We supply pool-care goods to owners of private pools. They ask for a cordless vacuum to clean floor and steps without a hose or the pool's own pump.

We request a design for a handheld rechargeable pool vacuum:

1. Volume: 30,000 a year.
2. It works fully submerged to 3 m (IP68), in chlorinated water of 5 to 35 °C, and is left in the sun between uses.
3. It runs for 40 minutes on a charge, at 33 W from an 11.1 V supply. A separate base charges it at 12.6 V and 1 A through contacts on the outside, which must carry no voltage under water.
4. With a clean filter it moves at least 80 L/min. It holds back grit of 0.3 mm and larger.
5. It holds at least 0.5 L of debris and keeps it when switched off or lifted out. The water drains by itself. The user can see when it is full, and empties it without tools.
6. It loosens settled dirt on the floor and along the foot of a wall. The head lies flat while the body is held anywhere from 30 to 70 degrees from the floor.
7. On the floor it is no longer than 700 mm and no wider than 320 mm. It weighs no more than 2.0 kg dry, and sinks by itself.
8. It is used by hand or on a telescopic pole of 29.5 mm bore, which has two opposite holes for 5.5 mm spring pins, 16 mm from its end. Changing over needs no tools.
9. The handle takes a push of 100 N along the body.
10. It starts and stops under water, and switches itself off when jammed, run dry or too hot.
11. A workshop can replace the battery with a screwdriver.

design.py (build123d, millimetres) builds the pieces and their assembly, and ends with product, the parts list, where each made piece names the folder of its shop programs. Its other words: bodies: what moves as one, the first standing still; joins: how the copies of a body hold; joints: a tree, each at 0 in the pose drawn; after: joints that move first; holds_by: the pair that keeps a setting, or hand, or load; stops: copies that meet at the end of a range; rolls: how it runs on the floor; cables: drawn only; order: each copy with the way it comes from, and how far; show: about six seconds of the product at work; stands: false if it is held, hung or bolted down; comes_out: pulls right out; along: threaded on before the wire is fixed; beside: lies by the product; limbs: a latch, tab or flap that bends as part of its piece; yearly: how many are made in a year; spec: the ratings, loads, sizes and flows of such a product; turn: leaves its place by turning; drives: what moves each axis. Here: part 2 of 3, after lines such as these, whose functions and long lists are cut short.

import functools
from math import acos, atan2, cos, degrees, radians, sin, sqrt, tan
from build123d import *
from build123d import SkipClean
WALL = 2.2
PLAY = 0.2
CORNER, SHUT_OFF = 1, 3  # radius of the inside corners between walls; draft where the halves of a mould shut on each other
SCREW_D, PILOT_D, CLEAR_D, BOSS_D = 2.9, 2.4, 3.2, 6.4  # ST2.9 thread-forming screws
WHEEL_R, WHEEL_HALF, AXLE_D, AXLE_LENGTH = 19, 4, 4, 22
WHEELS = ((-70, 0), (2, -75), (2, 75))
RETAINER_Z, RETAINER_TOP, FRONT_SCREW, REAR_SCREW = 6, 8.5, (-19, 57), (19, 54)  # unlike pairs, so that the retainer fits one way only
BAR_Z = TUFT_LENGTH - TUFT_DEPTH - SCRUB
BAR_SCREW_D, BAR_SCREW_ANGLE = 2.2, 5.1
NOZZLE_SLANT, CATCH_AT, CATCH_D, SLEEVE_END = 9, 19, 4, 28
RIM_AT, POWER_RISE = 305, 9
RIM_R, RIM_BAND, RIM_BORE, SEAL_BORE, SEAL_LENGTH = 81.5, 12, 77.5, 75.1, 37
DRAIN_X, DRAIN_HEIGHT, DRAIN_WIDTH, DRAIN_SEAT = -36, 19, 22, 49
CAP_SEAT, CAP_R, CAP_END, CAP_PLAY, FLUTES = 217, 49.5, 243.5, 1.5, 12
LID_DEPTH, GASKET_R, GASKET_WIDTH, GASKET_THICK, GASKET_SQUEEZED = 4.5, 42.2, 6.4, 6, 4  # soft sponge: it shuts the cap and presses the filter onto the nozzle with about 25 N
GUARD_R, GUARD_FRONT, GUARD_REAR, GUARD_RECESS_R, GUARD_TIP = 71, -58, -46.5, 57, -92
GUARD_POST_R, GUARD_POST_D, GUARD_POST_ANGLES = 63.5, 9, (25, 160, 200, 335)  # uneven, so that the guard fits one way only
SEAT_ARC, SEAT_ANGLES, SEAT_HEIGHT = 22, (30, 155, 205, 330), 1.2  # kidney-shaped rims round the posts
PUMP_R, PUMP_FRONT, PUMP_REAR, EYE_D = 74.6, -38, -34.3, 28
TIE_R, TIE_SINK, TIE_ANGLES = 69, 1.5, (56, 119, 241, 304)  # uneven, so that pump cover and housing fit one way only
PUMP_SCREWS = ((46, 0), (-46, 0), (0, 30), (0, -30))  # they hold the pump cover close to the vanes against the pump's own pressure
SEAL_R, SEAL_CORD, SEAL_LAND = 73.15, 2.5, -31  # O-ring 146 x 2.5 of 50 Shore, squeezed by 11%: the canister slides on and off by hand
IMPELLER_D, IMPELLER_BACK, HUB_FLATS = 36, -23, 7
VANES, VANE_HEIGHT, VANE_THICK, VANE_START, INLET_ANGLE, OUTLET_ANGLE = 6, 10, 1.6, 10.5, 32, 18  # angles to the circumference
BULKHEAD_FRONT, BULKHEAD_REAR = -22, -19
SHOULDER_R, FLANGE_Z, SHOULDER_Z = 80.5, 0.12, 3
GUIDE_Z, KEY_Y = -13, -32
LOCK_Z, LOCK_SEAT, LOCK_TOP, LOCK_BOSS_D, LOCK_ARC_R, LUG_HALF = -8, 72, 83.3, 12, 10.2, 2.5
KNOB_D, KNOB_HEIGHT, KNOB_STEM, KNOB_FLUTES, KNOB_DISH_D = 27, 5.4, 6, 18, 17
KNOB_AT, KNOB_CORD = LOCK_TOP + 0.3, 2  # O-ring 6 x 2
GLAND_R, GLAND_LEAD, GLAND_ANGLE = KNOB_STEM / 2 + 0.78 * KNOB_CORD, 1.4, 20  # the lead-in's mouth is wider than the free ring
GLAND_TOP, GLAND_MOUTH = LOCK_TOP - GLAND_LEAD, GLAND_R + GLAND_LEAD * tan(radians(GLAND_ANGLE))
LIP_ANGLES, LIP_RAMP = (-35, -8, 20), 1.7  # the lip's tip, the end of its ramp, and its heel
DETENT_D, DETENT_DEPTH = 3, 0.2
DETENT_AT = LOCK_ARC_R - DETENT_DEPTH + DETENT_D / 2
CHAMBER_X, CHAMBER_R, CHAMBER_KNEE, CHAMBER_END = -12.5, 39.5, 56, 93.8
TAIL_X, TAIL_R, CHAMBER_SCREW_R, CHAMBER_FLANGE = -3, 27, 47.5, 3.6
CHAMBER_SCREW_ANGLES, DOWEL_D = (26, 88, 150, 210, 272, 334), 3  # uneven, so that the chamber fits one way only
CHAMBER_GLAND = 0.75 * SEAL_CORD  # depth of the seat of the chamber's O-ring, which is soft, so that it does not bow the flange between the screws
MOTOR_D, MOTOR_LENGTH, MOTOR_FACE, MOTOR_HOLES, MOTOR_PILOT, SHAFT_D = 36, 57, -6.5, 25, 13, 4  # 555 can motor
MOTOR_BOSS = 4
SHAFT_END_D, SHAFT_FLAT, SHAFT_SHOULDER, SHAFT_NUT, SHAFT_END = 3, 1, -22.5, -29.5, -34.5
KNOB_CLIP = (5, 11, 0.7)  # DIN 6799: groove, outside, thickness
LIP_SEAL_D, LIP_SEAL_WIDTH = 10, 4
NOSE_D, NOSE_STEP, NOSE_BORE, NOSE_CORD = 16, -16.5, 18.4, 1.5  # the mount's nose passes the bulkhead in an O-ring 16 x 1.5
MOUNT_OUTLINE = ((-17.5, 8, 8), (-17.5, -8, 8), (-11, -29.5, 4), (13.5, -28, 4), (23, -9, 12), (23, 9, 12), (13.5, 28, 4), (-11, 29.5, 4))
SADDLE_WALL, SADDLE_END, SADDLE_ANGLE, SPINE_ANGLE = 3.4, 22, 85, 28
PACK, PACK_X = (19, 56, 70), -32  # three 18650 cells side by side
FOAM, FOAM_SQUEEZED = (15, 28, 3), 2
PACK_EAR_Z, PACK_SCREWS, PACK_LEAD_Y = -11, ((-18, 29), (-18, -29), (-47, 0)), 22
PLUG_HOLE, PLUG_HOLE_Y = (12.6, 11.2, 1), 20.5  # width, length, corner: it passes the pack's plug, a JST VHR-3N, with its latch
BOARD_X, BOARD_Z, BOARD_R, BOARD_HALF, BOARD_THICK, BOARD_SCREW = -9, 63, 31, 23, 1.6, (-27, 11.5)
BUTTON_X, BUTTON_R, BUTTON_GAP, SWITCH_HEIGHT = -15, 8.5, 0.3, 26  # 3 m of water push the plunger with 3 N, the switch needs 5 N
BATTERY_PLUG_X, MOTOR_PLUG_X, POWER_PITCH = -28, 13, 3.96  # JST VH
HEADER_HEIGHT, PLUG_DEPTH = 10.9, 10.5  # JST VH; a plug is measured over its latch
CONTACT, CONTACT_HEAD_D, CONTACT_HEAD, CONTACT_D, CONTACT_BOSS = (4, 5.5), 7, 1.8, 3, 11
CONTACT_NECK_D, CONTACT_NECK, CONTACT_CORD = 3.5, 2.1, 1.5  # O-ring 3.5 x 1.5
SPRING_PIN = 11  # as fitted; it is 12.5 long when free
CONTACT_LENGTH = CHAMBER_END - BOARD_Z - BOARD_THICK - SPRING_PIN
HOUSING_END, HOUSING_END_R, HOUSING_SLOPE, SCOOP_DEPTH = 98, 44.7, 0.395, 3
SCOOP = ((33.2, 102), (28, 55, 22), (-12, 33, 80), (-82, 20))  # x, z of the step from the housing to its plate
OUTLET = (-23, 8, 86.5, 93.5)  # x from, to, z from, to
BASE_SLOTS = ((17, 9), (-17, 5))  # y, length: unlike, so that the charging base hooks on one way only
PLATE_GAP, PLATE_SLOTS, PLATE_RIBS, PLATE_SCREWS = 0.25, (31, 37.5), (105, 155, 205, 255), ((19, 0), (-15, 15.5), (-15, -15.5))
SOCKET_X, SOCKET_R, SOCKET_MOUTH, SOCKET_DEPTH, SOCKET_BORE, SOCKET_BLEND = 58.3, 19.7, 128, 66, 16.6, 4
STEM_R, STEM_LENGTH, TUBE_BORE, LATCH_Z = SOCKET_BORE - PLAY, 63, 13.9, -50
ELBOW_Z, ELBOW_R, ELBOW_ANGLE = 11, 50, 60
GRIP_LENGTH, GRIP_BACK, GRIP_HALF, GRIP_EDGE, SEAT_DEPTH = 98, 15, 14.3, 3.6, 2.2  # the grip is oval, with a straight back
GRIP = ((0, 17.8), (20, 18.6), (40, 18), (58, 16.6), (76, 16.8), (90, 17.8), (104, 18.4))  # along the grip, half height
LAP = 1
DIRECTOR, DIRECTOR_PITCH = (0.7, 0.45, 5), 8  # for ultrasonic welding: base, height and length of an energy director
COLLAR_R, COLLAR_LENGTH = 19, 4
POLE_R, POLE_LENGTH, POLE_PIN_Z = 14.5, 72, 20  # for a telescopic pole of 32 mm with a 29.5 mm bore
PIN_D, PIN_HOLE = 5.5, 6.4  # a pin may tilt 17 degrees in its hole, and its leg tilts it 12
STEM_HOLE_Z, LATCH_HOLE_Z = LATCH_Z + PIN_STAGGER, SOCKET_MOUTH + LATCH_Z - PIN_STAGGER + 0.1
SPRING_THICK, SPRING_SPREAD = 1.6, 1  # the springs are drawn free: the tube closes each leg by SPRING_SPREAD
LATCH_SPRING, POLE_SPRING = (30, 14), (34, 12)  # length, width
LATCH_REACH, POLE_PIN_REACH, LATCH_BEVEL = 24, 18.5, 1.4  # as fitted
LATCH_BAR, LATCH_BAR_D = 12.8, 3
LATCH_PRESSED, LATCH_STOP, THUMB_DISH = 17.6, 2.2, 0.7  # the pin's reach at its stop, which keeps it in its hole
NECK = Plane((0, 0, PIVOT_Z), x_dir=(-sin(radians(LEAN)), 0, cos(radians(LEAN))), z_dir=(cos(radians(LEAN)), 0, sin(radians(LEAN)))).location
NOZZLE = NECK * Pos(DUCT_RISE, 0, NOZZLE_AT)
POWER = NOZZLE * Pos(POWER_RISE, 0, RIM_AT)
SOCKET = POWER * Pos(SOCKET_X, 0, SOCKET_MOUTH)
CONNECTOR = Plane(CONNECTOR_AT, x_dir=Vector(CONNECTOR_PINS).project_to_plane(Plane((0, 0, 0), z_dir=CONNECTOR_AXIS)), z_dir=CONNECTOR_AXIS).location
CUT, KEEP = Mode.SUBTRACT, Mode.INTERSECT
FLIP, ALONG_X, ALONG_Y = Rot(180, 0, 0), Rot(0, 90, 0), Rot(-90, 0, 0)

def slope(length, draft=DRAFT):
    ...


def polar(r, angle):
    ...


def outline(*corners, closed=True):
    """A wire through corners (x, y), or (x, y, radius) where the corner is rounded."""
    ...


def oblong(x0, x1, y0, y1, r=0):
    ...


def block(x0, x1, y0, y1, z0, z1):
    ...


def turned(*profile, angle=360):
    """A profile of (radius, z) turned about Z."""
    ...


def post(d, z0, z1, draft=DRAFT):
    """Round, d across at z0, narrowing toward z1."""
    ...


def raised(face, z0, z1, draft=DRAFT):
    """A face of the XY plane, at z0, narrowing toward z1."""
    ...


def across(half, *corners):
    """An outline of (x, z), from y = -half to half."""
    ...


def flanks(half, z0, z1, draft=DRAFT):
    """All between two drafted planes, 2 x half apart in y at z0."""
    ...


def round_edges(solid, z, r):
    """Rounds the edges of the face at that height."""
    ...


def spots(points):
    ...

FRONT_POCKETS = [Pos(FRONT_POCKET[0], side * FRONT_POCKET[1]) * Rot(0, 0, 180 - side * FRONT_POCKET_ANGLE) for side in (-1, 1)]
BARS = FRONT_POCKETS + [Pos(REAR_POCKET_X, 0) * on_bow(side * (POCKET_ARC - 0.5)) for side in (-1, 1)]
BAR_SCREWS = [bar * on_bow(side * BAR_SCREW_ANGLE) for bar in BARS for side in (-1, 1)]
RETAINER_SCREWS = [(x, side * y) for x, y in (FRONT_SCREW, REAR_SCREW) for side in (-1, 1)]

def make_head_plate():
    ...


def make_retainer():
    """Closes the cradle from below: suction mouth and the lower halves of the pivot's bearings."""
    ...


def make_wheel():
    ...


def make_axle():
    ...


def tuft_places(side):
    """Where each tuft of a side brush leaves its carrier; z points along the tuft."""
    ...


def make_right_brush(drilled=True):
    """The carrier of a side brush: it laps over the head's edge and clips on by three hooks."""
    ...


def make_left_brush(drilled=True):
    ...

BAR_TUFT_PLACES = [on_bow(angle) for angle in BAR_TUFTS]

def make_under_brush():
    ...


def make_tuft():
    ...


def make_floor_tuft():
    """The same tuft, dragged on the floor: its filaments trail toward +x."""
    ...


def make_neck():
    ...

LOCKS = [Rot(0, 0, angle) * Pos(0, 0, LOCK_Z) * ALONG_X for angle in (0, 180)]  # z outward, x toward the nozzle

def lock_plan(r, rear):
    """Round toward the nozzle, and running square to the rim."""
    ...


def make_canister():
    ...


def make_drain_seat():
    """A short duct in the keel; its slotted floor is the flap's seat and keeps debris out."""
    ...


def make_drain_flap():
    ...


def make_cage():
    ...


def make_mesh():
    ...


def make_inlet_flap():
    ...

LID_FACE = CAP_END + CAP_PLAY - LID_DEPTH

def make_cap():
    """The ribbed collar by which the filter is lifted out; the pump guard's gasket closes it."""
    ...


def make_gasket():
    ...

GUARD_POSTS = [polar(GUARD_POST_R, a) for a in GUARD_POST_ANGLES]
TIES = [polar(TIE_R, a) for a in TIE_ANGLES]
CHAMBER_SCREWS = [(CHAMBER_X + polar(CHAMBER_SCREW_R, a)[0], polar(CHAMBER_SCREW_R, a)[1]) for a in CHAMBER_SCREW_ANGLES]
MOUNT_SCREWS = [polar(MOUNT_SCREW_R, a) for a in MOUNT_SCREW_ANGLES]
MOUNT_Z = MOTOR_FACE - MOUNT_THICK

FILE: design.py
def guard_body(inset):
    i, seat, rear = inset, CAP_END + CAP_PLAY - RIM_AT, GUARD_REAR + inset
    dish = turned((0, GUARD_FRONT + 5 + i), (GUARD_RECESS_R - 6 + i / 2, GUARD_FRONT + 5 + i, 2), (GUARD_RECESS_R + i / 2, GUARD_FRONT + i, 2),
                  (GUARD_R - 1.5 - i, GUARD_FRONT + i, max(2.5 - i, CORNER)), (GUARD_R - i * 0.9, rear), (0, rear))
    face = seat - LID_DEPTH + i
    pilot = [(CAP_R - 2.45 - i, face, CORNER)] if inset else [(CAP_R - 3.6, face), (CAP_R - 2.45, seat - 3.2)]
    lid = Pos(-POWER_RISE, 0) * turned((0, GUARD_TIP + i), (5 - i, GUARD_TIP + i, 4 - i), (19.5 - i, face, 12), *pilot, (CAP_R - 2.35 - i, seat + i, CORNER),
                                       (CAP_R + 0.5 - i / 2, seat + i, CORNER), (CAP_R + 3.5 - i / 2, GUARD_FRONT + 6 + i), (0, GUARD_FRONT + 6 + i))
    body = (dish + lid).solid()
    return body if inset else body.fillet(CORNER, new_edges(dish, lid, combined=body))


def make_guard():
    """Shuts the filter's wide end, and leads the filtered water round its rim to the pump."""
    with BuildPart() as guard:
        add(guard_body(0))
        add(guard_body(WALL), mode=CUT)
        with spots(GUARD_POSTS):
            add(post(GUARD_POST_D, GUARD_FRONT + 1, PUMP_FRONT))
            add(post(6.2, GUARD_FRONT - 1, PUMP_FRONT - WALL), mode=CUT)
            add(post(CLEAR_D, PUMP_FRONT - WALL, PUMP_FRONT, 0), mode=CUT)
    return guard.part


def kidney(half):
    return Face(Wire([Edge.make_circle(GUARD_POST_R, start_angle=-SEAT_ARC / 2, end_angle=SEAT_ARC / 2)]).offset_2d(half))


def make_pump_cover():
    inside, eye, pilot = PUMP_FRONT + WALL, EYE_D / 2, SEAL_R - WALL - 0.3
    with BuildPart() as cover:
        add(turned((eye, inside), (eye + 0.1, PUMP_FRONT - 2, 1), (eye + 2.4, PUMP_FRONT - 2), (eye + 3.5, PUMP_FRONT), (PUMP_R - 0.1, PUMP_FRONT, 1), (PUMP_R, PUMP_REAR),
                   (PUMP_R - 3.6, PUMP_REAR), (PUMP_R - 3.8, inside)))
        with PolarLocations(0, 6, 20):  # pilots in the spigot's bore
            add(turned((pilot - 1.7, inside), (pilot + 0.2, inside), (pilot + 0.05, PUMP_REAR), (pilot, PUMP_REAR + 1.5), (pilot - 0.6, PUMP_REAR + 2.2), (pilot - 1.6, PUMP_REAR + 2.2), angle=20))
        with Locations(*[Rot(0, 0, a) for a in SEAT_ANGLES]):  # the guard's posts seat in these
            add(raised(kidney(GUARD_POST_D / 2 + 1.4), PUMP_FRONT, PUMP_FRONT - SEAT_HEIGHT, 10))
            add(raised(kidney(GUARD_POST_D / 2 + 0.1), PUMP_FRONT - SEAT_HEIGHT, PUMP_FRONT, 10), mode=CUT)
        with spots(GUARD_POSTS):
            add(post(BOSS_D, inside, PUMP_FRONT + 9))
            add(post(PILOT_D, PUMP_FRONT, PUMP_FRONT + 9, 0), mode=CUT)
        with spots(TIES):
            add(post(9.6, inside, PUMP_REAR))
            add([post(3.9, PUMP_FRONT, PUMP_REAR, 0), post(7.2, PUMP_FRONT, PUMP_FRONT + TIE_SINK)], mode=CUT)
        with spots(PUMP_SCREWS):  # pads that seat level with the rim
            add(post(BOSS_D + 3, inside, PUMP_REAR))
            add([post(CLEAR_D + 0.3, PUMP_FRONT, PUMP_REAR, 0), post(BOSS_D, PUMP_FRONT, PUMP_FRONT + TIE_SINK)], mode=CUT)
    return cover.part


def shaft_section(grow=0):
    return (Face(Wire.make_circle(SHAFT_END_D / 2 + grow)) & oblong(-3, SHAFT_FLAT + grow, -3, 3)).face()


def hub_section():
    return Face(outline(*[(*polar(HUB_FLATS / 2 / cos(radians(30)), a), 0.5) for a in range(30, 390, 60)]))


def make_hub():
    """Carries the torque from the shaft's flat into the impeller; the nut clamps it against the shaft's shoulder."""
    with BuildPart() as hub:
        with BuildSketch(Plane.XY.offset(SHAFT_NUT)):
            add(hub_section())
            add(shaft_section(0.02), mode=CUT)
        extrude(amount=SHAFT_SHOULDER - SHAFT_NUT)
    return hub.part


def vane_line():
    """One arc that leaves VANE_START at INLET_ANGLE and reaches the rim at OUTLET_ANGLE."""
    r1, r2 = VANE_START, IMPELLER_D / 2
    c1, c2 = r1 * cos(radians(INLET_ANGLE)), r2 * cos(radians(OUTLET_ANGLE))
    bend = (r2 ** 2 - r1 ** 2) / (2 * (c2 - c1))
    centre = sqrt(r1 ** 2 + bend ** 2 - 2 * bend * c1)
    return Wire([Edge.make_three_point_arc(*[polar(r, degrees(acos((r ** 2 + centre ** 2 - bend ** 2) / (2 * r * centre)))) for r in (r1, (r1 + r2) / 2, r2)])])


def make_impeller():
    front = IMPELLER_BACK - 2
    with BuildPart() as impeller:  # backward vanes on a disc, moulded over the hub
        add(post(IMPELLER_D + VANE_THICK + 0.6, IMPELLER_BACK, front))
        add(post(HUB_FLATS + 4.4, front, SHAFT_NUT + 0.5, 4))
        with PolarLocations(0, VANES):
            add(raised(Face(vane_line().offset_2d(VANE_THICK / 2)), front, front - VANE_HEIGHT))
        add(raised(hub_section(), SHAFT_SHOULDER, SHAFT_NUT, 0), mode=CUT)
    return impeller.part


def bore_r(z):
    return RIM_BORE + (RIM_BORE - SEAL_BORE) * z / SEAL_LENGTH


def guide_ribs():
    """L-shaped ribs that steady the canister on the spigot, on the +y side."""
    wall = lambda z: bore_r(z) - 2.6
    band = lambda z0, z1, gap=0.4: turned((wall(z0), z0), (bore_r(z0) - gap, z0), (bore_r(z1) - gap, z1), (wall(z1), z1))
    hoop, y, x = band(GUIDE_Z - 1, GUIDE_Z + 1), polar(75, 36)[1], polar(75, 75)[0]
    return [hoop & block(0, 90, 13, y, -20, 0), band(GUIDE_Z - 1, 0.5) & block(0, 90, y - 1.6, y, -20, 1),
            hoop & block(-50, x, 0, 90, -20, 0), band(-29.5, GUIDE_Z + 1) & block(x - 1.9, x, 0, 90, -40, 0),
            band(-29.5, GUIDE_Z, 1.1) & block(0, 90, y - 0.6, y, -40, 0)]


def lock_pockets():
    """Core the locks' bosses from the rear."""
    return [Rot(0, 0, angle) * raised(oblong(LOCK_SEAT + 1.9, SHOULDER_R - WALL + 0.1, -4, 4), SHOULDER_Z + 4, -3, 1) for angle in (0, 180)]


def make_chamber_cover():
    """The dry chamber's front wall, joined by guide vanes to the spigot that carries the canister."""
    front, rear = BULKHEAD_FRONT, BULKHEAD_REAR
    inside, land = SEAL_R - WALL, SEAL_LAND
    with BuildPart() as cover:
        add(turned((inside + 0.2, PUMP_REAR), (SEAL_R, PUMP_REAR), (SEAL_R, land), (bore_r(land) - 0.4, land), (bore_r(land) - 0.4, land + 1.8), (bore_r(land) - 1.6, land + 1.8),
                   (RIM_BORE - 1.8, -0.06), (SHOULDER_R, FLANGE_Z), (SHOULDER_R, SHOULDER_Z), (SHOULDER_R - WALL - PLAY, SHOULDER_Z), (SHOULDER_R - WALL - PLAY - 0.4, SHOULDER_Z + 4),
                   (SHOULDER_R - 4.4, SHOULDER_Z + 4), (SHOULDER_R - 4.6, SHOULDER_Z), (RIM_BORE - 3.9, SHOULDER_Z), (RIM_BORE - 4.1, 0), (inside, rear)))
        add(guide_ribs() + [rib.mirror(Plane.XZ) for rib in guide_ribs()])
        add(block(-76, -66, KEY_Y - 1.6, KEY_Y + 1.6, -3, 1) & turned((75, -3), (79.5, -3), (79.5, 1), (75, 1)))  # key
        with Locations(*LOCKS):  # bosses of the locks, each with a stop lug
            add(raised(lock_plan(LOCK_BOSS_D / 2, 1 - LOCK_Z), LOCK_SEAT + 1.5, LOCK_TOP) & block(LOCK_Z - FLANGE_Z, 9, -9, 9, 70, 90))
            add(raised(oblong(LOCK_Z, -GLAND_MOUTH - 0.1, -LUG_HALF, LUG_HALF), LOCK_TOP, LOCK_TOP + 2.6, 0))
            add(across(6, (6.5, LOCK_SEAT), (LOCK_Z - SHOULDER_Z, LOCK_SEAT + 0.15), (LOCK_Z - SHOULDER_Z, LOCK_SEAT + 2), (6.5, LOCK_SEAT + 2)))
            add(across(6, (6.5, LOCK_SEAT), (LOCK_Z - SHOULDER_Z, LOCK_SEAT + 0.15), (LOCK_Z - SHOULDER_Z, 65), (6.5, 65)), mode=CUT)
            add(post(KNOB_STEM + 0.5, LOCK_TOP, LOCK_SEAT - 1), mode=CUT)
            floor = GLAND_TOP - 1.15 * KNOB_CORD
            add(turned((0, floor), (GLAND_R, floor), (GLAND_R, GLAND_TOP, 1), (GLAND_MOUTH, LOCK_TOP), (0, LOCK_TOP)), mode=CUT)  # the O-ring brakes the stem and springs the detent
        add(lock_pockets(), mode=CUT)
        with Locations((CHAMBER_X, 0)):  # bulkhead and the pilot for the chamber
            add(post(2 * CHAMBER_SCREW_R + 8, rear, front))
            add(turned((CHAMBER_R - 2.3, rear), (CHAMBER_R - PLAY, rear), (CHAMBER_R - PLAY - 0.05, rear + 4.2), (CHAMBER_R - 0.8, rear + 5), (CHAMBER_R - 2.2, rear + 5)))
            add(Pos(CHAMBER_SCREW_R, 0) * turned((0, rear), (DOWEL_D / 2, rear), (DOWEL_D / 2 - 0.05, rear + 4), (DOWEL_D / 2 - 0.6, rear + 5), (0, rear + 5)))
        with Locations(*[Rot(0, 0, a) for a in (0, 180, *TIE_ANGLES)]):  # guide vanes
            add(raised(oblong(IMPELLER_D / 2 + 8, inside + 1, -1, 1), rear, PUMP_REAR))
        with Locations(*[Rot(0, 0, a) * Pos(TIE_R, 0) for a in TIE_ANGLES]):  # tubes for the tie screws
            add([post(7.4, rear, PUMP_REAR), post(7.4, rear, SHOULDER_Z)])
            add(across(2, (0, rear), (3, rear), (5.2, SHOULDER_Z), (0, SHOULDER_Z)) & flanks(1.6, rear, SHOULDER_Z))
            add([post(3.9 + 2 * slope(z - rear), z, rear) for z in (PUMP_REAR, SHOULDER_Z)], mode=CUT)
        collar, gland, bore, nose = MOUNT_Z - 3, NOSE_STEP - 1.4 * NOSE_CORD, NOSE_BORE / 2, NOSE_D / 2 + PLAY
        add(post(NOSE_BORE + 2 * WALL, rear, collar))  # gland of the motor mount, flared so that water sweeps its nose
        add(turned((0, front), (nose + 2.4, front), (nose, front + 1.8), (nose + 0.02, gland), (bore - 0.02, gland), (bore + 0.02, collar - 1.5), (bore + 0.55, collar), (0, collar)), mode=CUT)
        for points, top in ((MOUNT_SCREWS, MOUNT_Z), (PACK_SCREWS, PACK_EAR_Z)):
            with spots(points):
                add(post(BOSS_D, rear, top))
                add(post(PILOT_D, top, rear - 1), mode=CUT)
        with spots(CHAMBER_SCREWS):  # outside the O-ring
            add(post(BOSS_D, front, front - 4))
            add(post(PILOT_D, rear, front - 4, 0), mode=CUT)
        with spots(PUMP_SCREWS):  # posts for the pump cover; their holes end short of the dry side
            add(post(BOSS_D, rear, PUMP_REAR))
            add(post(PILOT_D, PUMP_REAR, front), mode=CUT)
    return cover.part


def make_knob():
    lip_in, r = LOCK_ARC_R + 0.15, KNOB_D / 2
    clip, collar = LOCK_SEAT - KNOB_AT, GLAND_TOP - KNOB_AT  # the collar keeps the O-ring under its lead-in
    groove, end, ease = KNOB_CLIP[0] / 2, clip - 2.4 - GLAND_LEAD, 0.8  # cones lead the O-ring onto the stem and over the groove's unloaded flank
    with BuildPart() as knob:
        add(turned((0, KNOB_HEIGHT), (r - 3, KNOB_HEIGHT), (r - 0.2, KNOB_HEIGHT - 1.2, 1), (r, 0), (r - 2.4, 0), (r - 2.6, 3.4), (4.7, 3.4), (4.5, 0), (GLAND_R - 0.4, collar), (KNOB_STEM / 2, collar),
                   (KNOB_STEM / 2, clip + ease, 1), (KNOB_STEM / 2 - slope(ease, GLAND_ANGLE), clip), (groove, clip), (groove, clip - 0.8), (KNOB_STEM / 2, clip - 0.8), (KNOB_STEM / 2, end + GLAND_LEAD, 1), (groove, end), (0, end)))
        tip, ramp, heel = LIP_ANGLES
        add(Rot(0, 0, tip) * turned((lip_in, 3.4), (r - 1, 3.4), (r - 1, 0), (r, 0), (r - 0.1, -2.6), (lip_in + 0.1, -2.6), angle=heel - tip))  # the lip that holds the canister
        add(raised(Face(outline(polar(lip_in - 2, ramp), polar(lip_in, ramp), polar(lip_in + LIP_RAMP, tip - 1), polar(lip_in - 2, tip - 1))), -2.6, 0, 0), mode=CUT)  # its ramp draws the canister home
        add(Pos(DETENT_AT, 0) * post(DETENT_D, 3.4, -2.6, 0))  # clicks into the canister's notch when the lock is shut
        near, far = LUG_HALF + 0.02, LUG_HALF + 2.2
        add([block(2.2 - r, -2.5, -far, -near, 0.6, 3.5), block(near, far, 2.5, r - 2.2, 0.6, 3.5)])  # stops, a quarter turn apart
        add(block(4, r - 2, -1, 1, 0.6, 3.5))  # backs the lip
        with PolarLocations(r + 0.6, KNOB_FLUTES - 3, 40, 300):
            add(post(2.4, KNOB_HEIGHT, 0), mode=CUT)
        add([post(2.8, KNOB_HEIGHT, -2.5, 0), post(2.6, end, -4.5, 0)], mode=CUT)
        add(post(KNOB_DISH_D, KNOB_HEIGHT, KNOB_HEIGHT - 0.4, 60), mode=CUT)
        with Locations((0, -5), (0, 5)):
            add(raised(oblong(-2, 2, -0.8, 0.8, 0.7), KNOB_HEIGHT, KNOB_HEIGHT - 0.8, 0), mode=CUT)
    return knob.part


# Dry chamber and what it holds

def chamber_body(grow):
    rings = ((CHAMBER_X, CHAMBER_R + grow * 1.05, BULKHEAD_REAR), (CHAMBER_X, CHAMBER_R - slope(CHAMBER_KNEE - BULKHEAD_REAR) + grow, CHAMBER_KNEE + grow / 4),
             (TAIL_X, TAIL_R + grow * 0.8, CHAMBER_END - WALL + grow))
    body = Solid.make_loft([Wire.make_circle(r, Plane((x, 0, z))) for x, r, z in rings], ruled=True)
    return round_edges(body, rings[-1][2], CORNER + 0.8 * grow)


CONTACTS = [(CONTACT[0], side * CONTACT[1]) for side in (-1, 1)]


def make_chamber():
    mouth, gland_z, inside, plate = BULKHEAD_REAR, BULKHEAD_REAR + CHAMBER_GLAND, CHAMBER_END - WALL, HOUSING_END - WALL
    with BuildPart() as chamber:
        add(chamber_body(WALL))
        add(Pos(CHAMBER_X, 0) * post(2 * CHAMBER_R + 9.8, mouth, mouth + CHAMBER_FLANGE, 1))
        fillet(chamber.edges(Select.NEW), CORNER)
        with Locations(*[Pos(CHAMBER_X, 0) * Rot(0, 0, a) * Pos(CHAMBER_SCREW_R, 0) for a in (0, *CHAMBER_SCREW_ANGLES)]):  # ears for the dowel and the screws
            add(raised(Face(outline((-7, -8), (6.2, 0, 3.2), (-7, 8))), mouth, mouth + CHAMBER_FLANGE, 1))
            add(post(CLEAR_D, mouth, mouth + CHAMBER_FLANGE, 0), mode=CUT)
        add(chamber_body(0), mode=CUT)
        add(Pos(CHAMBER_X, 0) * round_edges(post(2 * CHAMBER_R + 6.4, mouth, gland_z, 0), gland_z, 0.6), mode=CUT)  # O-ring 77 x 2.5, stretched onto the cover's pilot
        add(Pos(BUTTON_X, 0, CHAMBER_END) * turned((BUTTON_R + 3, 0), (BUTTON_R + 4.4, 0), (BUTTON_R + 4.3, 1.5), (BUTTON_R + 3.05, 1.5)))  # keeps the boot's rim from spreading
        add(Pos(BUTTON_X, 0) * post(2 * BUTTON_R - 2.2, inside, CHAMBER_END, 0), mode=CUT)
        with spots(PLATE_SCREWS):
            add([post(BOSS_D, CHAMBER_END, plate), post(BOSS_D, inside, plate - 10)])
            add(post(PILOT_D, plate, plate - 8.3, 0), mode=CUT)
        gland, floor, foot = CONTACT_NECK_D / 2 + 0.8 * CONTACT_CORD, CHAMBER_END - CONTACT_NECK, CHAMBER_END - CONTACT_BOSS
        with spots(CONTACTS):  # bosses into which the contacts are pressed
            add(turned((0, inside), (gland + 1.8, inside), (gland + 1.7, floor - 1.8), (CONTACT_D / 2 + 1.8, floor - 3.4), (CONTACT_D / 2 + 1.7, foot), (0, foot)))
            add(turned((0, CHAMBER_END), (gland + 0.2, CHAMBER_END), (gland, CHAMBER_END - 0.35), (gland, floor), (CONTACT_NECK_D / 2 + 0.05, floor), (CONTACT_D / 2 - 0.045, floor - 0.8),
                       (CONTACT_D / 2 - 0.045, foot), (0, foot)), mode=CUT)
    return chamber.part


def sector(angle, z0, z1):
    """A drafted wedge to either side of +x."""
    return raised(Face(outline((-1, 0), polar(40, -angle), (60, -40), (60, 40), polar(40, angle))), z0, z1, 2)


def make_mount(reamed=True):
    """Holds the motor and the shaft seals in line, and leads their heat through the bulkhead to the water behind the impeller."""
    r, high, seat = MOTOR_D / 2 + 0.05, BOARD_Z - MOTOR_FACE, MOTOR_FACE - MOTOR_BOSS
    nose, guide, outer = NOSE_D / 2, NOSE_BORE / 2 - 0.1, r + SADDLE_WALL
    with BuildPart() as mount:  # face of a 555 motor: two M3 holes 25 apart, pilot 13
        add(raised(Face(outline(*MOUNT_OUTLINE)), MOUNT_Z, MOTOR_FACE, 2))
        add(turned((0, MOUNT_Z + 1), (guide + 2, MOUNT_Z + 1), (guide + 2, MOUNT_Z), (guide + 0.1, MOUNT_Z, 1), (guide - 0.05, NOSE_STEP), (nose + 0.03, NOSE_STEP), (nose - 0.05, BULKHEAD_FRONT + 1), (nose - 0.5, BULKHEAD_FRONT), (0, BULKHEAD_FRONT)))
        wall = turned((r - 1, MOTOR_FACE), (r - 1, MOUNT_Z), (outer + 1, MOUNT_Z), (outer + 1, MOTOR_FACE), (outer, MOTOR_FACE, 0.8), (outer - slope(high, 0.7), BOARD_Z),
                      (r + slope(high, 0.8), BOARD_Z), (r, MOTOR_FACE, 0.8))
        add(wall & sector(SADDLE_ANGLE, MOTOR_FACE, SADDLE_END))  # the can is bedded in this saddle with heat paste
        add(wall & sector(SPINE_ANGLE, MOTOR_FACE, BOARD_Z))  # backs the motor's tail, and carries the board's free end
        add(post(MOTOR_PILOT + 0.25, MOTOR_FACE, seat - 0.1, 1.2), mode=CUT)
        add(post(LIP_SEAL_D, seat, BULKHEAD_FRONT, 0) if reamed else post(LIP_SEAL_D - 0.6, seat, BULKHEAD_FRONT, 2), mode=CUT)
        if reamed:
            add(post(LIP_SEAL_D + 1.2, BULKHEAD_FRONT, BULKHEAD_FRONT + 1, 45), mode=CUT)
        with spots([*MOUNT_SCREWS, (0, -MOTOR_HOLES / 2), (0, MOTOR_HOLES / 2)]):
            add(post(CLEAR_D + 0.3, MOTOR_FACE, MOUNT_Z, 3), mode=CUT)
    return mount.part


def make_motor_can():
    with BuildPart() as can:
        add(turned((SHAFT_D / 2 + 0.03, -MOTOR_BOSS), (MOTOR_PILOT / 2, -MOTOR_BOSS), (MOTOR_PILOT / 2, 0), (MOTOR_D / 2, 0, 1.5), (MOTOR_D / 2, MOTOR_LENGTH, 1), (5, MOTOR_LENGTH), (5, MOTOR_LENGTH + 3.5), (0, MOTOR_LENGTH + 3.5),
                   (0, MOTOR_LENGTH + 2), (SHAFT_D / 2 + 0.03, MOTOR_LENGTH + 2), (SHAFT_D / 2 + 0.03, MOTOR_LENGTH - 8), (12, MOTOR_LENGTH - 8), (12, 6), (SHAFT_D / 2 + 0.03, 6)))
        with Locations((0, -MOTOR_HOLES / 2), (0, MOTOR_HOLES / 2)):
            add(post(3, 0, 4.5, 0), mode=CUT)
            add(block(-1.4, 1.4, -0.3, 0.3, MOTOR_LENGTH, MOTOR_LENGTH + 4.5))  # solder tags
    return can.part


def make_motor_rotor():
    shoulder, nut, end = (z - MOTOR_FACE for z in (SHAFT_SHOULDER, SHAFT_NUT, SHAFT_END))
    r = SHAFT_D / 2
    with BuildPart() as rotor:  # thread and flat are thinner than the seals' lips, which ride up a polished cone
        add(turned((0, shoulder), (r - 0.2, shoulder), (r, shoulder + 1), (r, 6.2), (11.5, 6.2), (11.5, MOTOR_LENGTH - 8.2), (r, MOTOR_LENGTH - 8.2), (r, MOTOR_LENGTH + 1.5), (0, MOTOR_LENGTH + 1.5)))
        add(raised(shaft_section(), shoulder, nut, 0))
        add(turned((0, nut), (SHAFT_END_D / 2, nut), (SHAFT_END_D / 2, end + 0.35), (SHAFT_END_D / 2 - 0.35, end), (0, end)) & block(-2, SHAFT_FLAT, -2, 2, end, nut))  # M3
    return rotor.part


def make_lip_seal():
    r = LIP_SEAL_D / 2 + 0.06
    with BuildPart() as seal:  # both lips face the water, so that overpressure in the chamber lifts them; grease fills the room between them
        add(turned((SHAFT_D / 2, 0.6), (2.8, 0), (r, 0), (r, LIP_SEAL_WIDTH), (2.8, LIP_SEAL_WIDTH), (SHAFT_D / 2, 1.4)))
    return seal.part


def pack_plan(grow=0):
    return oblong(-PACK[0] / 2 - grow, PACK[0] / 2 + grow, -PACK[1] / 2 - grow, PACK[1] / 2 + grow, PACK[0] / 2 - 0.5 + grow)


def make_pack():
    with BuildPart() as pack:
        add(raised(pack_plan(), 0, PACK[2], 0))
    return pack.part


def make_foam():
    with BuildPart() as foam:
        Box(*FOAM, align=(Align.CENTER, Align.CENTER, Align.MAX))
    return foam.part


PACK_END = BULKHEAD_REAR + PACK[2]

BOARD_SCREWS = [(BOARD_SCREW[0], side * BOARD_SCREW[1]) for side in (-1, 1)]


def make_battery_cover():
    end = PACK_END + FOAM_SQUEEZED
    width, length, corner = PLUG_HOLE
    with BuildPart() as cover:
        add(Pos(PACK_X, 0) * raised(pack_plan(2.15), PACK_EAR_Z, end + 1.6, 0.5))
        for x, y in PACK_SCREWS:
            toward = Vector(PACK_X - x, -y / 3)
            add(Pos(x, y) * Rot(0, 0, degrees(atan2(toward.Y, toward.X))) * raised(oblong(-3.6, 7, -3.6, 3.6, 3), PACK_EAR_Z, PACK_EAR_Z + 2, 0))
        add(Pos(PACK_X, 0) * round_edges(raised(pack_plan(0.7), PACK_EAR_Z, end, 0.5), end, CORNER), mode=CUT)
        with spots(PACK_SCREWS):
            add(post(CLEAR_D, PACK_EAR_Z, PACK_EAR_Z + 2, 0), mode=CUT)
        add(raised(oblong(PACK_X + 8.6, PACK_X + 10.2, -8, 8), end + 1.6, BOARD_Z))  # backs the board under the button
        with spots(BOARD_SCREWS):
            add(post(BOSS_D - 0.4, end + 1.6, BOARD_Z))
            add(post(PILOT_D + 0.1, BOARD_Z, end + 1.4, 0), mode=CUT)
        add(Pos(PACK_X, PLUG_HOLE_Y) * raised(oblong(-width / 2, width / 2, -length / 2, length / 2, corner), end - CORNER, end + 1.6, 0), mode=CUT)  # the pack's plug passes through
    return cover.part


def make_board():
    with BuildPart() as board:
        with BuildSketch():
            Circle(BOARD_R)
            Rectangle(2 * BOARD_R + 2, 2 * BOARD_HALF, mode=KEEP)
            with spots((x - BOARD_X, y) for x, y in BOARD_SCREWS):
                Circle(CLEAR_D / 2, mode=CUT)
            for x, poles in ((BATTERY_PLUG_X, 3), (MOTOR_PLUG_X, 2)):  # pins of the headers
                with Locations((x - BOARD_X, 0)), GridLocations(0, POWER_PITCH, 1, poles):
                    Circle(0.85, mode=CUT)
            with spots((x - BOARD_X, y) for x, y in CONTACTS):  # tails of the spring pins
                Circle(0.5, mode=CUT)
        extrude(amount=BOARD_THICK)
    return board.part


def make_switch():
    with BuildPart() as switch:
        add([block(-3, 3, -3, 3, 0, 3.6), post(3.5, 3.6, SWITCH_HEIGHT, 0.8)])
    return switch.part


def make_header(width, depth, height):
    """A keyed header."""
    with BuildPart() as header:
        add(block(-depth / 2, depth / 2, -width / 2, width / 2, 0, height))
        add(block(0.8 - depth / 2, depth / 2 - 0.8, 0.8 - width / 2, width / 2 - 0.8, 3, height), mode=CUT)
        add(block(0, depth, -1, 1, 3, height), mode=CUT)
    return header.part


def make_plug(width, depth, height):
    with BuildPart() as plug:
        add([block(0.8 - depth / 2, depth / 2 - 0.8, 0.78 - width / 2, width / 2 - 0.78, 3, height), block(0, depth / 2, -1, 1, 3, height)])
        add(block(-depth / 2, PLUG_DEPTH - depth / 2, -width / 2, width / 2, HEADER_HEIGHT + 0.1, height))  # housing and latch
    return plug.part


def make_boot():
    """The soft button: a rim whose bead the housing plate squeezes, a thin dome and a plunger."""
    tip, top = BOARD_Z + BOARD_THICK + SWITCH_HEIGHT + BUTTON_GAP - CHAMBER_END, HOUSING_END + 0.6 - CHAMBER_END
    r, rim, bead = BUTTON_R, 1.7, 2.6
    with BuildPart() as boot:
        add(turned((0, top), (r, top, 1.5), (r + 0.1, rim), (r + 0.8, rim), (r + 1.4, bead), (r + 2, bead), (r + 2.6, rim), (r + 2.9, rim), (r + 3, 0),
                   (r - 1, 0), (r - 1.1, top - 0.9, 0.6), (3.25, top - 0.9), (3.1, tip), (0, tip)))
    return boot.part


def contact_shank():
    """Radius and z, from the tip to the head."""
    r, neck = CONTACT_D / 2, CONTACT_NECK_D / 2
    return [(0, -CONTACT_LENGTH), (r - 0.3, -CONTACT_LENGTH), (r - 0.1, 0.5 - CONTACT_LENGTH), (r - 0.1, -CONTACT_BOSS), (r, 0.5 - CONTACT_BOSS), (r, -CONTACT_NECK - 0.6), (neck, -CONTACT_NECK), (neck, 0)]


def make_contact():
    with BuildPart() as contact:  # its knurl is pressed into the chamber from outside, and the housing plate traps its head
        add(turned(*contact_shank(), (CONTACT_HEAD_D / 2, 0), (CONTACT_HEAD_D / 2, CONTACT_HEAD, 0.4), (0, CONTACT_HEAD)))
    return contact.part


def make_contact_pin():
    with BuildPart() as pin:  # tail, barrel, plunger and flat head
        add(turned((0, -2.4), (0.4, -2.4), (0.4, 0), (1.4, 0), (1.4, 0.6), (1.1, 0.6), (1.1, 8), (0.6, 8), (0.6, SPRING_PIN - 1), (1.4, SPRING_PIN - 1), (1.4, SPRING_PIN), (0, SPRING_PIN)))
    return pin.part


# Rear housing

def housing_r(z, inset=0):
    return HOUSING_END_R + HOUSING_SLOPE * (HOUSING_END - z) - inset * 1.07


def behind_step(inset=0):
    """All that lies on the plate's side of the step in the flanks."""
    step = [(c[0] + inset, c[1] - inset, *c[2:]) for c in SCOOP]
    return across(90, *step, (step[-1][0], step[0][1]))


def belly(inset):
    end = HOUSING_END - inset
    return turned((0, 10), (housing_r(10, inset) - SCOOP_DEPTH, 10), (housing_r(end, inset) - SCOOP_DEPTH, end, 3 - inset), (0, end))


@functools.cache
def housing_body(inset):
    """Shoulder, shroud and the socket's fairing, less the scoop in the flanks and belly."""
    i, z0, end = inset, SHOULDER_Z - inset, HOUSING_END - inset
    shell = turned((0, z0), (SHOULDER_R - i, z0), (SHOULDER_R - i - 0.2, 15 - i / 2, 5 - i), (housing_r(20, i), 20 - i / 2, 6 + i), (housing_r(end, i), end, 3 - 0.8 * i), (0, end))
    top = SOCKET_MOUTH if not inset else SOCKET_MOUTH - SOCKET_DEPTH - WALL
    grow = slope(SOCKET_MOUTH - top) - i
    shroud, fairing = shell - (behind_step(i) - belly(i)), Pos(SOCKET_X, 0) * post(2 * (SOCKET_R + grow + slope(top - 8)), 8, top)
    if inset:  # the room inside goes round the socket's tube
        tube = Pos(SOCKET_X, 0) * post(2 * (SOCKET_R - WALL + i), HOUSING_END, top, 1)
        room = (shroud - tube).solid()
        return (room.fillet(CORNER, [e for e in new_edges(shroud, tube, combined=room) if e.center().Z > top + 1]) + round_edges(fairing, top, CORNER)).solid()
    body = (shroud + fairing).solid()
    return body.fillet(SOCKET_BLEND, [e for e in new_edges(shroud, fairing, combined=body) if e.center().Z > 16])


def outlets():
    return [Rot(turn, 0, 0) * raised(oblong(OUTLET[0] - 0.5, OUTLET[1] + 0.5, *sorted((side * (OUTLET[2] - 0.5), side * (OUTLET[3] + 0.5))), 2.5), 105, 25) for turn, side in ((90, 1), (-90, -1))]


def socket_bore():
    """With a keyway, into which the latch pin's bevel slips once a thumb has pressed it flush."""
    floor, seat = SOCKET_MOUTH - SOCKET_DEPTH, SOCKET_BORE + SEAT_DEPTH - 0.1
    bore = turned((0, floor), (SOCKET_BORE - slope(SOCKET_DEPTH, 0.5), floor, CORNER), (SOCKET_BORE, SOCKET_MOUTH - SEAT_DEPTH + 0.1), (seat, SOCKET_MOUTH), (0, SOCKET_MOUTH))
    keyway = post(2 * seat - 0.1, SOCKET_MOUTH, LATCH_HOLE_Z, 0.5) & raised(oblong(0, 25, -PIN_HOLE / 2 - 0.6, PIN_HOLE / 2 + 0.6), SOCKET_MOUTH, LATCH_HOLE_Z, 0.5)
    return Pos(SOCKET_X, 0) * (bore + keyway)


def make_housing():
    floor = SOCKET_MOUTH - SOCKET_DEPTH
    with BuildPart() as housing:
        add(housing_body(0))
        add(housing_body(WALL), mode=CUT)
        add(socket_bore(), mode=CUT)
        add(Pos(SOCKET_X, 0) * post(4, floor - WALL, floor, 0), mode=CUT)  # drain hole
        with Locations((SOCKET_X, 0, LATCH_HOLE_Z)):
            add(ALONG_X * post(PIN_HOLE, 10, 25, 0), mode=CUT)
            add(Pos(SOCKET_R + slope(LATCH_Z) - THUMB_DISH + 60, 0) * Solid.make_sphere(60), mode=CUT)  # shallow dish for the thumb
        boss = post(7.7, 42, SHOULDER_Z) + raised(oblong(2.5, 11, -0.7, 0.7), 34, SHOULDER_Z + 4.5, 0.5)  # for the tie screws
        add([Rot(0, 0, a) * Pos(TIE_R, 0) * boss & housing_body(WALL / 2) for a in TIE_ANGLES])
        add([(Pos(x, y) * post(2.9, SHOULDER_Z, 34) & housing_body(WALL)) - behind_step(WALL / 2) for x, y in TIES], mode=CUT)
        add(behind_step(), mode=CUT)
    return housing.part


def make_housing_plate():
    """The belly and the rear end, with the outlets. It clamps the button's rim; with it off, the dry chamber unscrews and lifts out."""
    z0, z1 = HOUSING_END - WALL, HOUSING_END
    with BuildPart() as plate:
        add(belly(0))
        add(belly(WALL), mode=CUT)
        rib = raised(oblong(CHAMBER_R + 1.5, 75, -1.2, 1.2), 90, 38)  # they steady it on the chamber
        add([Pos(CHAMBER_X, 0) * Rot(0, 0, a) * rib & belly(WALL / 2) for a in PLATE_RIBS])
        add(behind_step(-PLATE_GAP), mode=KEEP)
        add(outlets(), mode=CUT)
        with PolarLocations(0, 5, 49, 270):  # outlet slots in the end
            add(turned((PLATE_SLOTS[0], z0), (PLATE_SLOTS[1], z0), (PLATE_SLOTS[1], z1), (PLATE_SLOTS[0], z1), angle=46), mode=CUT)
        add(Pos(BUTTON_X, 0) * post(2 * BUTTON_R + 0.8, z0, z1, 0), mode=CUT)
        with spots(CONTACTS):  # for the pins and hooks of the charging base
            add(post(CONTACT_HEAD_D - 0.6, z1, z0, 12), mode=CUT)
        add([Pos(CONTACT[0], y) * raised(oblong(-length / 2, length / 2, -1.5, 1.5, 0.5), z0, z1, 0) for y, length in BASE_SLOTS], mode=CUT)
        with spots(PLATE_SCREWS):
            add(post(CLEAR_D, z0, z1, 0), mode=CUT)
    return plate.part


# Handle and pole connector

def along_handle(angle, run=0):
    """A place on the handle's centre line; z points along it."""
    return Pos(-ELBOW_R, 0, ELBOW_Z) * Rot(0, -angle, 0) * Pos(ELBOW_R, 0, run)


@functools.cache
def handle_body(inset):
    i, start, wide = inset, 3.4, SOCKET_R - 0.5
    oval = lambda place, back, high, half: place * Pos(back - high, 0) * Wire([Edge.make_ellipse(high - i, half - i)])
    elbow = [oval(along_handle(0), 16.8, 17.5, 17.2), oval(along_handle(ELBOW_ANGLE / 3), GRIP_BACK, 16.4, 15.2), oval(along_handle(2 * ELBOW_ANGLE / 3), GRIP_BACK, 16.6, GRIP_HALF)]
    grip = Solid.make_loft([Pos(0, 0, start) * Wire.make_circle(wide - i), *elbow, *[oval(along_handle(ELBOW_ANGLE, run), GRIP_BACK, high, GRIP_HALF) for run, high in GRIP]])
    crown = ALONG_X * turned((200, -30), (220, -30), (220, 30), (200, 30))
    grip = (grip - along_handle(ELBOW_ANGLE, GRIP_LENGTH - i - 200) * (crown & block(-30, 30, -30, 30, 0, 230))).solid()
    grip = grip.fillet(GRIP_EDGE - i, grip.faces().sort_by(Axis.X)[0].edges())
    return grip + turned((0, -STEM_LENGTH - i), (STEM_R - slope(STEM_LENGTH, 0.5) - i, -STEM_LENGTH - i), (STEM_R - i, 0.4 * i - SEAT_DEPTH, 0.3 + i),
                         (wide + 0.3 - 1.05 * i, 0.9 + 0.35 * i, 3.6 - i), (wide - i, start), (0, start))


def handle_holes():
    drains = [along_handle(ELBOW_ANGLE, GRIP_LENGTH) * post(4, 2, -5, 0), post(5, -STEM_LENGTH - 2, 4 - STEM_LENGTH, 0)]
    return [Pos(0, 0, STEM_HOLE_Z) * ALONG_X * post(PIN_HOLE, 10, 20, 0), *drains]


def beside_seam(side):
    return block(-200, 60, *sorted((0, side * 60)), -100, 160)


def handle_layer(inset, side):
    """All that lies deeper than inset under the handle's skin. A drafted floor keeps the stem round where it bears on the socket."""
    return handle_body(inset) - Pos(0, 0, -STEM_LENGTH) * Rot(side * 1, 0, 0) * block(-20, 20, -20, 20, -5, inset)


def handle_shell(side):
    with BuildPart() as shell:
        add(handle_layer(0, side) & beside_seam(side))
        add(handle_layer(WALL, side), mode=CUT)
    return shell.part


def energy_directors():
    """Short ridges along the lip, which melt as the shells are welded shut."""
    base, height, length = DIRECTOR
    seam = Solid.split(handle_body(0.75 * WALL).solid(), Plane.XZ.offset(LAP)).faces().filter_by(Plane.XZ)[0].outer_wire()
    ridge, count = across(length / 2, (-base / 2, 0), (base / 2, 0), (0.05, height), (-0.05, height)), round(seam.length / DIRECTOR_PITCH)
    for k in range(count):
        a, middle, b = (seam.position_at((k + 0.5) / count + way * length / 2 / seam.length) for way in (-1, 0, 1))
        straight = ((a + b) / 2 - middle).length < 0.1
        if straight and middle.Z > 8 - STEM_LENGTH and all(hole.distance_to(middle) > length / 2 + 0.5 for hole in handle_holes()):
            yield Plane(middle, x_dir=(b - a).cross(Vector(0, 1, 0)), z_dir=(0, -1, 0)).location * ridge


def make_left_handle():
    with BuildPart() as shell:
        add(handle_shell(1))
        add((handle_layer(WALL / 2, 1) - handle_layer(WALL, 1)) & block(-200, 60, -LAP, 0, -100, 160))
        add(list(energy_directors()))
        add(Pos(0, 0, LATCH_Z) * ALONG_Y * raised(oblong(LATCH_STOP - 1.8, LATCH_STOP, -4, 4), STEM_R - 1.5, -3))  # stop for the latch pin
        add(handle_holes(), mode=CUT)
    return shell.part


def make_right_handle():
    with BuildPart() as shell:
        add(handle_shell(-1))
        add(handle_layer(WALL / 2 - 0.05, 1) & block(-200, 60, -LAP - 0.1, 1, -100, 160), mode=CUT)
        add(handle_holes(), mode=CUT)
    return shell.part


CONNECTOR_TOP, CONNECTOR_FOOT = COLLAR_LENGTH + POLE_LENGTH, 2 - STEM_LENGTH


def connector_bore():
    return turned((0, CONNECTOR_FOOT), (TUBE_BORE, CONNECTOR_FOOT), (TUBE_BORE - slope(CONNECTOR_FOOT, 0.52), 0), (12.45, COLLAR_LENGTH + 1), (11.8, CONNECTOR_TOP), (0, CONNECTOR_TOP))


def make_connector():
    top, foot = CONNECTOR_TOP, CONNECTOR_FOOT
    with BuildPart() as connector:
        add(turned((0, foot), (STEM_R - slope(foot, 0.5), foot), (STEM_R, 0), (COLLAR_R, 0), (COLLAR_R - 0.1, COLLAR_LENGTH - 1.5), (POLE_R + 0.1, COLLAR_LENGTH), (POLE_R - 0.55, top - 1),
                   (POLE_R - 1.2, top), (0, top)))
        add(connector_bore(), mode=CUT)
        add(Pos(0, 0, POLE_PIN_Z) * ALONG_X * post(PIN_HOLE, -20, 20, 0), mode=CUT)
        add(Pos(0, 0, STEM_HOLE_Z) * ALONG_Y * post(PIN_HOLE, -10, -20, 0), mode=CUT)  # for the pin that latches in the socket
    return connector.part


def make_connector_cap():
    r = STEM_R - slope(STEM_LENGTH, 0.5)
    seam = (r + TUBE_BORE) / 2
    with BuildPart() as cap:
        add(turned((0, -2), (r - 0.1, -2, 1), (r, 0), (TUBE_BORE - 0.05, 0), (TUBE_BORE - 0.08, 2.4), (TUBE_BORE - 0.4, 3), (TUBE_BORE - 1.5, 3), (TUBE_BORE - 1.6, 0), (0, 0)))
        add(turned((seam - 0.3, 0), (seam + 0.3, 0), (seam + 0.03, DIRECTOR[1]), (seam - 0.03, DIRECTOR[1])))  # a 60 degree energy director, as PP needs
        add(post(2 * LATCH_STOP, 0, LATCH_Z - CONNECTOR_FOOT + 3))  # stop for the latch pin
        with Locations((0, -3.6), (0, 3.6)):  # drain slots
            add(raised(oblong(-11, 11, -0.9, 0.9, 0.8), -2, 0, 0), mode=CUT)
    return cap.part


def v_spring(bore, length, width):
    """Two legs, joined by a bow, that press on a tube's bore."""
    out, t = sqrt(bore ** 2 - (width / 2) ** 2) + SPRING_SPREAD, SPRING_THICK
    return across(width / 2, (out, -5), (out, 5), (3.6, length, 3.2), (-3.6, length, 3.2), (-out, 5), (-out, -5),
                  (t - out, -5), (t - out, 4.7), (t - 4.1, length - t, 1.6), (4.1 - t, length - t, 1.6), (out - t, 4.7), (out - t, -5))


def spring_pin(root, reach, bevel):
    tip = reach + SPRING_SPREAD
    return ALONG_X * turned((0, root), (PIN_D / 2, root), (PIN_D / 2, tip - bevel, 0.6), (PIN_D / 2 - bevel, tip, 0.6), (0, tip))


def make_latch_spring():
    length, width = LATCH_SPRING
    with BuildPart() as spring:
        add(v_spring(TUBE_BORE - 0.15, length, width))
        add(spring_pin(LATCH_STOP + LATCH_REACH + SPRING_SPREAD - LATCH_PRESSED, LATCH_REACH, LATCH_BEVEL))  # its heel meets the stop
        with Locations((0, 0, length - SPRING_THICK / 2)):  # a bar across the bore keeps the spring from toppling
            add([turn * post(LATCH_BAR_D, 0, LATCH_BAR) for turn in (ALONG_Y, FLIP * ALONG_Y)])
    return spring.part


def make_pole_spring():
    with BuildPart() as spring:
        add(v_spring(12.3, *POLE_SPRING))
        with PolarLocations(0, 2):
            add(spring_pin(11, POLE_PIN_REACH, 0.7))
    return spring.part


# Standard parts

def make_screw(d, length, tapping=True):
    """A pan head screw with a cross recess."""
    r, h = (0.95 * d, 0.83 * d) if tapping else (2.8, 2.4)
    tip = [(0.1 * d, -length), (d / 2, 0.8 * d - length)] if tapping else [(d / 2 - 0.35, -length), (d / 2, 0.35 - length)]
    with BuildPart() as screw:
        add(turned((0, -length), *tip, (d / 2, 0), (r, 0), (r, h, h / 2), (0, h)))
        with PolarLocations(0, 2, 0, 180):
            add(across(0.12 * d, (-0.52 * d, h), (0.52 * d, h), (0.15 * d, 0.4 * h), (-0.15 * d, 0.4 * h)), mode=CUT)
    return screw.part


def make_lock_nut():
    with BuildPart() as nut:
        with BuildSketch():
            RegularPolygon(2.75, 6, major_radius=False)
        extrude(amount=2.4)
        add(post(5.2, 2.4, 4, 14))
        add(post(3, 0, 4, 0), mode=CUT)
    return nut.part


def make_o_ring(bore, cord):
    with BuildPart() as ring:
        Torus((bore + cord) / 2, cord / 2)
    return ring.part


def make_e_clip(groove, outside, thick):
    mouth = 0.41 * groove
    with BuildPart() as clip:
        with BuildSketch():
            Circle(outside / 2)
            Circle(groove / 2, mode=CUT)
            Polygon((0, -mouth), (0, mouth), (0.6 * groove, mouth), (0.55 * outside, 1.4 * mouth), (0.55 * outside, -1.4 * mouth), (0.6 * groove, -mouth), align=None, mode=CUT)
        extrude(amount=thick)
    return clip.part


POWER_PLUG, BATTERY_PLUG = (7.9, 8.5), (7.9 + POWER_PITCH, 8.5)  # JST VH, two and three poles
BOARD_TOP = BOARD_Z + BOARD_THICK
KNOBS = [POWER * lock for lock in LOCKS]
SIDE_TUFTS = tuft_places(-1) + tuft_places(1)
UNDER_TUFTS = [bar * place * Pos(0, 0, BAR_Z) * Rot(0, 0, 180 * (bar in FRONT_POCKETS)) * FLIP for bar in BARS for place in BAR_TUFT_PLACES]
SCREWS = {
    "retainer": [Pos(x, y, RETAINER_Z) * FLIP for x, y in RETAINER_SCREWS],
    "mount": [POWER * Pos(x, y, MOTOR_FACE) for x, y in MOUNT_SCREWS],
    "battery cover": [POWER * Pos(x, y, PACK_EAR_Z + 2) for x, y in PACK_SCREWS],
    "board": [POWER * Pos(x, y, BOARD_TOP) for x, y in BOARD_SCREWS],
    "chamber": [POWER * Pos(x, y, BULKHEAD_REAR + CHAMBER_FLANGE) for x, y in CHAMBER_SCREWS],
    "guard": [POWER * Pos(x, y, PUMP_FRONT - WALL) * FLIP for x, y in GUARD_POSTS],
    "plate": [POWER * Pos(x, y, HOUSING_END) for x, y in PLATE_SCREWS],
    "pump cover": [POWER * Pos(x, y, PUMP_FRONT + TIE_SINK) * FLIP for x, y in PUMP_SCREWS],
}

if __name__ == "__main__":
    wheel, axle, bar, knob, latch = make_wheel(), make_axle(), make_under_brush(), make_knob(), make_latch_spring()
    tuft, floor_tuft = make_tuft(), make_floor_tuft()
    screw, brush_screw, tie_screw, motor_screw = make_screw(SCREW_D, 9.5), make_screw(BAR_SCREW_D, 13), make_screw(3.5, 50), make_screw(3, 6, False)
    lip_seal, contact, contact_pin, clip = make_lip_seal(), make_contact(), make_contact_pin(), make_e_clip(*KNOB_CLIP)
    contact_ring, knob_ring = make_o_ring(CONTACT_NECK_D, CONTACT_CORD), make_o_ring(KNOB_STEM, KNOB_CORD)
    assembly = Compound(children=[
        Location() * make_head_plate(),  # Head plate-1
        Location() * make_retainer(),  # Pivot retainer-1
        *[Pos(x, y, WHEEL_R) * ALONG_Y * wheel for x, y in WHEELS],  # Wheel
        *[Pos(x, y - AXLE_LENGTH / 2, WHEEL_R) * ALONG_Y * axle for x, y in WHEELS],  # Axle
        Location() * make_left_brush(),  # Left brush-1
        Location() * make_right_brush(),  # Right brush-1
        *[place * Pos(0, 0, BAR_Z) * bar for place in BARS],  # Underside brush
        *[place * tuft for place in SIDE_TUFTS],  # Bristle tuft
        *[place * floor_tuft for place in UNDER_TUFTS],  # Floor tuft
        NECK * make_neck(),  # Neck-1
        NOZZLE * make_canister(),  # Canister-1
        NOZZLE * make_drain_seat(),  # Drain seat-1
        NOZZLE * Pos(0, 0, DRAIN_SEAT) * make_drain_flap(),  # Drain flap-1
        NOZZLE * make_cage(),  # Filter cage-1
        NOZZLE * make_mesh(),  # Filter mesh-1
        NOZZLE * Pos(0, 0, SLEEVE_END + 2) * make_inlet_flap(),  # Inlet flap-1
        NOZZLE * Pos(0, 0, CAP_SEAT) * make_cap(),  # Filter cap-1
        NOZZLE * Pos(0, 0, LID_FACE - GASKET_THICK) * make_gasket(),  # Filter gasket-1
        POWER * make_guard(),  # Pump guard-1
        POWER * make_pump_cover(),  # Pump cover-1
        POWER * make_impeller(),  # Impeller-1
        POWER * make_hub(),  # Impeller hub-1
        POWER * Pos(0, 0, SHAFT_NUT) * FLIP * make_lock_nut(),  # Impeller nut-1
        POWER * make_chamber_cover(),  # Chamber cover-1
        POWER * Pos(0, 0, PUMP_REAR + 1.65) * make_o_ring(146, SEAL_CORD),  # Canister O-ring-1
        POWER * Pos(CHAMBER_X, 0, BULKHEAD_REAR + CHAMBER_GLAND / 2) * make_o_ring(77, SEAL_CORD),  # Chamber O-ring-1
        *[POWER * Pos(0, 0, MOTOR_FACE - MOTOR_BOSS - k * LIP_SEAL_WIDTH) * lip_seal for k in (1, 2)],  # Shaft seal
        POWER * make_mount(),  # Motor mount-1
        POWER * Pos(0, 0, NOSE_STEP - 0.7 * NOSE_CORD) * make_o_ring(NOSE_D, NOSE_CORD),  # Mount O-ring-1
        POWER * Pos(0, 0, MOTOR_FACE) * make_motor_can(),  # Motor can-1
        POWER * Pos(0, 0, MOTOR_FACE) * make_motor_rotor(),  # Motor rotor-1
        *[POWER * Pos(0, side * MOTOR_HOLES / 2, MOUNT_Z) * FLIP * motor_screw for side in (-1, 1)],  # Motor screw
        POWER * Pos(PACK_X, 0, BULKHEAD_REAR) * make_pack(),  # Battery pack-1
        POWER * Pos(PACK_X, 0, PACK_END + FOAM_SQUEEZED) * make_foam(),  # Battery foam-1
        POWER * make_battery_cover(),  # Battery cover-1
        POWER * Pos(BOARD_X, 0, BOARD_Z) * make_board(),  # Board-1
        POWER * Pos(BUTTON_X, 0, BOARD_TOP) * make_switch(),  # Power switch-1
        POWER * Pos(MOTOR_PLUG_X, 0, BOARD_TOP) * make_header(*POWER_PLUG, HEADER_HEIGHT),  # Power header-1
        POWER * Pos(MOTOR_PLUG_X, 0, BOARD_TOP) * make_plug(*POWER_PLUG, 16.5),  # Power plug-1
        POWER * Pos(BATTERY_PLUG_X, 0, BOARD_TOP) * make_header(*BATTERY_PLUG, HEADER_HEIGHT),  # Battery header-1
        POWER * Pos(BATTERY_PLUG_X, 0, BOARD_TOP) * make_plug(*BATTERY_PLUG, 16.5),  # Battery plug-1
        *[POWER * Pos(x, y, BOARD_TOP) * contact_pin for x, y in CONTACTS],  # Contact pin
        POWER * make_chamber(),  # Dry chamber-1
        POWER * Pos(BUTTON_X, 0, CHAMBER_END) * make_boot(),  # Button boot-1
        *[POWER * Pos(x, y, CHAMBER_END) * contact for x, y in CONTACTS],  # Charging contact
        *[POWER * Pos(x, y, CHAMBER_END - 1.2) * contact_ring for x, y in CONTACTS],  # Contact O-ring
        POWER * make_housing(),  # Rear housing-1
        POWER * make_housing_plate(),  # Housing plate-1
        *[place * Pos(0, 0, KNOB_AT) * knob for place in KNOBS],  # Lock knob
        *[place * Pos(0, 0, GLAND_TOP - 0.65 * KNOB_CORD) * knob_ring for place in KNOBS],  # Knob O-ring
        *[place * Pos(0, 0, LOCK_SEAT - 0.75) * clip for place in KNOBS],  # Knob clip
        *[place * screw for places in SCREWS.values() for place in places],  # Screw
        *[place * Pos(0, 0, BAR_Z) * FLIP * brush_screw for place in BAR_SCREWS],  # Brush screw
        *[POWER * Pos(x, y, PUMP_FRONT + TIE_SINK) * FLIP * tie_screw for x, y in TIES],  # Tie screw
        SOCKET * make_left_handle(),  # Left handle shell-1
        SOCKET * make_right_handle(),  # Right handle shell-1
        SOCKET * Pos(0, 0, LATCH_Z) * latch,  # Latch spring-1
        CONNECTOR * make_connector(),  # Pole connector-1
        CONNECTOR * Pos(0, 0, CONNECTOR_FOOT) * make_connector_cap(),  # Connector cap-1
        CONNECTOR * Pos(0, 0, LATCH_Z) * Rot(0, 0, -90) * latch,  # Latch spring-2
        CONNECTOR * Pos(0, 0, POLE_PIN_Z) * make_pole_spring(),  # Pole spring-1
    ])


def at(place, x=0, y=0, z=0):
    return [round(v, 3) for v in (place * Pos(x, y, z)).position]


def way(place, x=0, y=0, z=1):
    return [round(v, 5) for v in (place * Pos(x, y, z)).position - place.position]


def copies(name, first, last):
    return [f"{name}-{k}" for k in range(first, last + 1)]


def screws(*groups):
    """The copies of Screw in those groups."""
    owners = [group for group, places in SCREWS.items() for _ in places]
    return [f"Screw-{k + 1}" for k, group in enumerate(owners) if group in groups]


def put(names, direction=None, travel=0):
    names = [names] if isinstance(names, str) else names
    return {"put": names, "from": direction, "travel": travel} if direction else {"put": names}
